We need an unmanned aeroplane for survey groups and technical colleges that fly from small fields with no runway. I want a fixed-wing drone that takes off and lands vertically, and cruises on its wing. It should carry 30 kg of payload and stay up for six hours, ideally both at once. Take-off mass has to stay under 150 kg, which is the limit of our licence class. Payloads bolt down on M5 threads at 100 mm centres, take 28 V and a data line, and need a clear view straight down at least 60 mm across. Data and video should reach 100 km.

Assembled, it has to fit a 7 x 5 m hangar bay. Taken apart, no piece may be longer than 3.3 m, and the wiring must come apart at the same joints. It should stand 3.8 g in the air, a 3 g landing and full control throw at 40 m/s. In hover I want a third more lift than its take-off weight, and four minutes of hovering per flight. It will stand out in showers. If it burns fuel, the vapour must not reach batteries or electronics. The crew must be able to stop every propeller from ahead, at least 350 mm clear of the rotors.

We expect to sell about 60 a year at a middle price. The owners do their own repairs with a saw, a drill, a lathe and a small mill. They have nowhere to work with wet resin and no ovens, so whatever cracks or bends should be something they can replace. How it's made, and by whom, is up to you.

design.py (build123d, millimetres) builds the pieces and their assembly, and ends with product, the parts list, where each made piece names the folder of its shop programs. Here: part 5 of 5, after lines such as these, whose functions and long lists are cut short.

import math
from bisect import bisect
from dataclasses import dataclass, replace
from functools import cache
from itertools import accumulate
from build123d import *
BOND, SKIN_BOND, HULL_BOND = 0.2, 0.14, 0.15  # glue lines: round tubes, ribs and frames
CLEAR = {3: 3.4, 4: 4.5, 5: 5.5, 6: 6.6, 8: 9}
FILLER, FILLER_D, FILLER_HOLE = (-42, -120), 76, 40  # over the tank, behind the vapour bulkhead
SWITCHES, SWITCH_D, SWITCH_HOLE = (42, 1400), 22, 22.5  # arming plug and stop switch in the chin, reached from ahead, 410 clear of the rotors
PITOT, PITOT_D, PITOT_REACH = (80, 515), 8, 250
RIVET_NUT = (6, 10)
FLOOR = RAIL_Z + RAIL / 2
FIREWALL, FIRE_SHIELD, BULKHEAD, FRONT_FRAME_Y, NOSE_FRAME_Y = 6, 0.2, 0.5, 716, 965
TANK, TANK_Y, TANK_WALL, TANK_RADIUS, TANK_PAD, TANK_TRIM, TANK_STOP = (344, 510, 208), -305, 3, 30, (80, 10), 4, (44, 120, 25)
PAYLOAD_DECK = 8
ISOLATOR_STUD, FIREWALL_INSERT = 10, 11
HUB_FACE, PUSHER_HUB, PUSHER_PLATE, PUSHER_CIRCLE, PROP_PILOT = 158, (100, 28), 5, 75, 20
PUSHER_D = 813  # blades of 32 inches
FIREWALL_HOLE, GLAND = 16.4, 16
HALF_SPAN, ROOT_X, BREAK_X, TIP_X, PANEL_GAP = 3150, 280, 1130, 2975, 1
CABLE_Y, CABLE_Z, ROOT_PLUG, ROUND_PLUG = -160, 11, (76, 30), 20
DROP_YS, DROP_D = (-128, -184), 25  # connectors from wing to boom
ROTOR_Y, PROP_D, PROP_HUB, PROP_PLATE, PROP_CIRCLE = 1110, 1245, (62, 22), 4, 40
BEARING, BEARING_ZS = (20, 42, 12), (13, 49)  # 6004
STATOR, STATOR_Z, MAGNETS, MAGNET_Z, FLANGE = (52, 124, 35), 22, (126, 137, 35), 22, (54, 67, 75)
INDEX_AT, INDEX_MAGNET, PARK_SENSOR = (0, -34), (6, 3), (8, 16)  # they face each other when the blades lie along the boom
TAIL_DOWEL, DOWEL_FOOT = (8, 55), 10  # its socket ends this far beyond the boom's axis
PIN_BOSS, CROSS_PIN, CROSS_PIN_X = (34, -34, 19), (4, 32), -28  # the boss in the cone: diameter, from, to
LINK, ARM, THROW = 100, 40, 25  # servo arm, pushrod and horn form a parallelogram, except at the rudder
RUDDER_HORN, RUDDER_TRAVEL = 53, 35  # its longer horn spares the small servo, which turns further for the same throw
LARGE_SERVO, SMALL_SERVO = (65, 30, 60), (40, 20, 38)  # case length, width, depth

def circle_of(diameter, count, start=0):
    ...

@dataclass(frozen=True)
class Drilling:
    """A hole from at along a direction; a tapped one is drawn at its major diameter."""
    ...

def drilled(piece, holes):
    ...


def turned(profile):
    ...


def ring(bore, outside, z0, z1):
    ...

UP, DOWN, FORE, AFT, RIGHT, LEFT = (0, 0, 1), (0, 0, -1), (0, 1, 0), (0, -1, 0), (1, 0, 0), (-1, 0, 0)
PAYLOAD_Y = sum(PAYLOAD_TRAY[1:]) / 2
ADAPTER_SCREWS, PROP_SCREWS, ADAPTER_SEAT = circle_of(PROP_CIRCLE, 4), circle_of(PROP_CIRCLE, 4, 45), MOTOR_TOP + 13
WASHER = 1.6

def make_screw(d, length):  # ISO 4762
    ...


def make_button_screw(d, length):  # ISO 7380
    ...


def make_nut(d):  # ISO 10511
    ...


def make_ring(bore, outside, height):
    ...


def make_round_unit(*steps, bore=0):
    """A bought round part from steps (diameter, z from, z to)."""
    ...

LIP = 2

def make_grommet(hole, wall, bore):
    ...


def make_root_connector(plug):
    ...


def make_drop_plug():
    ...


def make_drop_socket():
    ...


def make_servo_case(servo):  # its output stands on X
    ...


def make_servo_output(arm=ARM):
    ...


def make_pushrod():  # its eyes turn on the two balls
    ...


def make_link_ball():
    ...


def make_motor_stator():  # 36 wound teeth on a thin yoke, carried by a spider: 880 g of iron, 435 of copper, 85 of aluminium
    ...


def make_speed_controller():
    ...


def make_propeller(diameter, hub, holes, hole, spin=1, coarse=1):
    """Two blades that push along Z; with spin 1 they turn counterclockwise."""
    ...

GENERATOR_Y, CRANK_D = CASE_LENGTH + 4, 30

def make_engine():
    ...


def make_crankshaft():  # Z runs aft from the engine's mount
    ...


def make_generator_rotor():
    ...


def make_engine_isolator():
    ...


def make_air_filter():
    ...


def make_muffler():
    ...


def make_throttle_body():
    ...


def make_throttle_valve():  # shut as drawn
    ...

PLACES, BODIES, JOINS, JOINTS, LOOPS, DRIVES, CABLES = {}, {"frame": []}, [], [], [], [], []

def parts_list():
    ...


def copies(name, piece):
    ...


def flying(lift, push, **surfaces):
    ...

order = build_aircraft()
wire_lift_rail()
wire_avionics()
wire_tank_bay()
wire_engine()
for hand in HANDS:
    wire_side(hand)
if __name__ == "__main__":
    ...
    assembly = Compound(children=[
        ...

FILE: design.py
        *copies("Firewall insert", make_round_unit((FIREWALL_INSERT, -FIREWALL, 0), (22, 0, 2), bore=8)),  # Firewall insert
        *copies("Rivet nut", make_round_unit((RIVET_NUT[0], -RIVET_NUT[1], 0), bore=4)),  # Rivet nut
        *copies("Nutplate", make_round_unit((18, -1, 0), (6, -5, 0), bore=3)),  # Nutplate
        *copies("Panel nut", make_ring(SWITCH_D, 28, 6)),  # Panel nut
        *copies("Lug insert", make_round_unit((5, -8, 0), bore=4)),  # Lug insert
        *copies("Large tank grommet", make_grommet(25, TANK_WALL, 19)),  # Large tank grommet
        *copies("Small tank grommet", make_grommet(12, TANK_WALL, 7.2)),  # Small tank grommet
        *copies("Cable gland", make_round_unit((GLAND, -15, 0), (21, 0, 25), bore=8)),  # Cable gland
        *copies("Gland nut", make_ring(GLAND, 23, 5)),  # Gland nut
        *copies("Boom grommet", make_grommet(DROP_D, 4.2, 22)),  # Boom grommet
        *copies("Filler spigot", make_round_unit((20, -12, 20), (30, LIP, 5), bore=17)),  # Filler spigot
        *copies("Hose nipple", make_round_unit((8, -12, LIP), (16, LIP, 5), (7, 5, 20), bore=4)),  # Hose nipple
        *copies("Fuel sender", make_round_unit((10, -200, 0), (20, -12, LIP), (40, LIP, 14))),  # Fuel sender
        *copies("Filler cap", make_round_unit((FILLER_HOLE - BOND, -36, 1), (FILLER_D, 0.6, 3))),  # Filler cap
        *copies("Arming plug", make_round_unit((SWITCH_D, -30, 0), (28, 0, 3), (18, 3, 12))),  # Arming plug
        *copies("Ignition switch", make_round_unit((SWITCH_D, -30, 0), (28, 0, 3), (20, 3, 8))),  # Ignition switch
        *copies("Pitot probe", make_round_unit((PITOT_D - BOND, -45, PITOT_REACH - 60), (5, 0, PITOT_REACH))),  # Pitot probe
        *copies("Engine isolator", make_engine_isolator()),  # Engine isolator
        *copies("Engine", make_engine()),  # Engine
        *copies("Crankshaft", make_crankshaft()),  # Crankshaft
        *copies("Generator stator", make_ring(CRANK_D + 6, 100, 24)),  # Generator stator
        *copies("Generator rotor", make_generator_rotor()),  # Generator rotor
        *copies("Throttle body", make_throttle_body()),  # Throttle body
        *copies("Throttle valve", make_throttle_valve()),  # Throttle valve
        *copies("Throttle servo", make_servo_case(SMALL_SERVO)),  # Throttle servo
        *copies("Throttle servo output", make_servo_output(0)),  # Throttle servo output
        *copies("Air filter", make_air_filter()),  # Air filter
        *copies("Muffler", make_muffler()),  # Muffler
        *copies("Pusher propeller", make_propeller(PUSHER_D, PUSHER_HUB, circle_of(PUSHER_CIRCLE, 6), CLEAR[8], coarse=1.4)),  # Pusher propeller
        *copies("Lift propeller CCW", make_propeller(PROP_D, PROP_HUB, PROP_SCREWS, CLEAR[6])),  # Lift propeller CCW
        *copies("Lift propeller CW", make_propeller(PROP_D, PROP_HUB, PROP_SCREWS, CLEAR[6], spin=-1)),  # Lift propeller CW
        *copies("Motor stator", make_motor_stator()),  # Motor stator
        *copies("Magnet ring", turned(ring(*MAGNETS[:2], 0, MAGNETS[2]))),  # Magnet ring
        *copies("Bearing inner ring", turned(ring(BEARING[0], 27, 0, BEARING[2]))),  # Bearing inner ring
        *copies("Bearing outer ring", turned(ring(27.1, BEARING[1], 0, BEARING[2]))),  # Bearing outer ring
        *copies("Park sensor", make_ring(0, *PARK_SENSOR)),  # Park sensor
        *copies("Index magnet", make_ring(0, *INDEX_MAGNET)),  # Index magnet
        *copies("Speed controller", make_speed_controller()),  # Speed controller
        *copies("Controller plug", make_round_unit((ROUND_PLUG, -14, 0))),  # Controller plug
        *copies("Large servo", make_servo_case(LARGE_SERVO)),  # Large servo
        *copies("Large servo arm", make_servo_output()),  # Large servo arm
        *copies("Small servo", make_servo_case(SMALL_SERVO)),  # Small servo
        *copies("Small servo arm", make_servo_output()),  # Small servo arm
        *copies("Pushrod", make_pushrod()),  # Pushrod
        *copies("Link ball", make_link_ball()),  # Link ball
        *copies("Root socket", make_root_connector(False)),  # Root socket
        *copies("Root plug", make_root_connector(True)),  # Root plug
        *copies("Drop socket", make_drop_socket()),  # Drop socket
        *copies("Drop plug", make_drop_plug()),  # Drop plug
        *copies("Panel socket", drilled(make_round_unit((ROUND_PLUG, -18, 0)), [Drilling((0, 0, 0), DOWN, 12.2, 12)])),  # Panel socket
        *copies("Panel plug", make_round_unit((ROUND_PLUG, -18, 0), (12, 0, 12))),  # Panel plug
        *copies("Tail socket", make_round_unit((ROUND_PLUG, -18, 0))),  # Tail socket
        *copies("Tail plug", make_round_unit((ROUND_PLUG, 0, 18))),  # Tail plug
        *copies("Tail dowel", make_ring(0, *TAIL_DOWEL)),  # Tail dowel
        *copies("Cross pin", make_ring(0, *CROSS_PIN)),  # Cross pin
        *copies("Screw M3x8", make_screw(3, 8)),  # Screw M3x8
        *copies("Screw M3x16", make_screw(3, 16)),  # Screw M3x16
        *copies("Screw M3x20", make_screw(3, 20)),  # Screw M3x20
        *copies("Screw M4x12", make_screw(4, 12)),  # Screw M4x12
        *copies("Screw M5x12", make_screw(5, 12)),  # Screw M5x12
        *copies("Screw M5x20", make_screw(5, 20)),  # Screw M5x20
        *copies("Screw M5x25", make_screw(5, 25)),  # Screw M5x25
        *copies("Screw M6x16", make_screw(6, 16)),  # Screw M6x16
        *copies("Screw M6x20", make_screw(6, 20)),  # Screw M6x20
        *copies("Screw M6x45", make_screw(6, 45)),  # Screw M6x45
        *copies("Screw M6x50", make_screw(6, 50)),  # Screw M6x50
        *copies("Screw M6x95", make_screw(6, 95)),  # Screw M6x95
        *copies("Screw M8x16", make_screw(8, 16)),  # Screw M8x16
        *copies("Screw M8x20", make_screw(8, 20)),  # Screw M8x20
        *copies("Button screw M3x8", make_button_screw(3, 8)),  # Button screw M3x8
        *copies("Button screw M4x10", make_button_screw(4, 10)),  # Button screw M4x10
        *copies("Button screw M4x16", make_button_screw(4, 16)),  # Button screw M4x16
        *copies("Button screw M5x30", make_button_screw(5, 30)),  # Button screw M5x30
        *copies("Button screw M5x40", make_button_screw(5, 40)),  # Button screw M5x40
        *copies("Button screw M6x40", make_button_screw(6, 40)),  # Button screw M6x40
        *copies("Button screw M8x45", make_button_screw(8, 45)),  # Button screw M8x45
        *copies("Nut M3", make_nut(3)),  # Nut M3
        *copies("Nut M4", make_nut(4)),  # Nut M4
        *copies("Nut M5", make_nut(5)),  # Nut M5
        *copies("Nut M6", make_nut(6)),  # Nut M6
        *copies("Nut M8", make_nut(8)),  # Nut M8
        *copies("Washer M8", make_ring(8.4, 16, WASHER)),  # Washer M8
    ])

    product = {
        "name": "Twin-boom hybrid VTOL fixed-wing drone",
        "yearly": 60,
        "pieces": parts_list(),
        "bodies": BODIES,
        "joins": JOINS,
        "joints": JOINTS,
        "loops": LOOPS,
        "drives": DRIVES,
        "balances": True,
        "tools": [{"on": "Payload tray-1", "at": [0, PAYLOAD_Y, FLOOR + PAYLOAD_DECK], "payload_kg": 30}],
        "carries": [{"on": ["Payload tray-1"], "newtons": 1120}],  # 30 kg at 3.8 g
        # Lift rail, 88.8 V, 280 A in hover and 600 A peak: four packs in series > main fuse > contactor (precharged) > branch fuse box; minus bar >
        #   current sensor > packs. From a 160 A fuse and the bar a red and a black 16 mm2 lead run by root, drop and controller plug to each speed
        #   controller (150 A peak), which has three phase leads to its stator, a lead to its park sensor and a CAN lead in the wing loom.
        #   Two 25 mm2 leads in parallel join each pack to the next.
        # Generator rail, 28 V 28 A: starter-generator > regulator > payload socket and power unit, with the backup battery as its second source.
        #   To start the engine the regulator draws 30 A from the lift rail, through a 40 A branch fuse.
        # Avionics rail, 12 V 10 A, from either of two converters: power unit > autopilot > radio, radar, antennas, current sensor and fuel sender;
        #   power unit > switch board > contactor coil (0.5 A), pump (1 A) and engine controller (2 A). The controller reads the crank pickup and
        #   the cylinder temperature, drives the injector, and sends supply and trigger to the ignition box.
        # Servo rail, 24 V 20 A, from a converter of its own: power unit > distribution board > a fuse for each servo (14.5 A with all seven stalled)
        #   > wing looms > panel plug to the aileron, drop and tail plug to elevator and rudder; the throttle has its own lead. Grey leads hold both
        #   poles and signal; the longest loses 1 V at stall.
        # Stop circuit: stop switch and arming plug lie in series, and feed contactor, engine controller and pump. Either one drops all three,
        #   whatever the autopilot asks.
        "cables": CABLES,
        "order": order,
        "show": [
            {"move": flying(4, 1, throttle=15), "seconds": 2, "steady": True},
            {"move": flying(6, 3, throttle=80, elevator=(-THROW, -THROW)), "seconds": 1.2, "steady": True},
            {"move": flying(6, 6, throttle=60, aileron=(-THROW, THROW), rudder=(-RUDDER_TRAVEL, RUDDER_TRAVEL), elevator=(-8, -8)), "seconds": 1.1, "steady": True},
            {"move": flying(6, 9, throttle=60, aileron=(THROW, -THROW), rudder=(RUDDER_TRAVEL, -RUDDER_TRAVEL), elevator=(THROW, THROW)), "seconds": 1.1, "steady": True},
            {"move": flying(8, 10, throttle=0), "seconds": 1.1, "steady": True},
        ],
        # Without laminates this one weighs 104 kg, which leaves 11 kg of fuel beside a full payload
        "spec": {"size": [2 * HALF_SPAN, None, None], "grams": 91000, "volts": 88.8},
    }
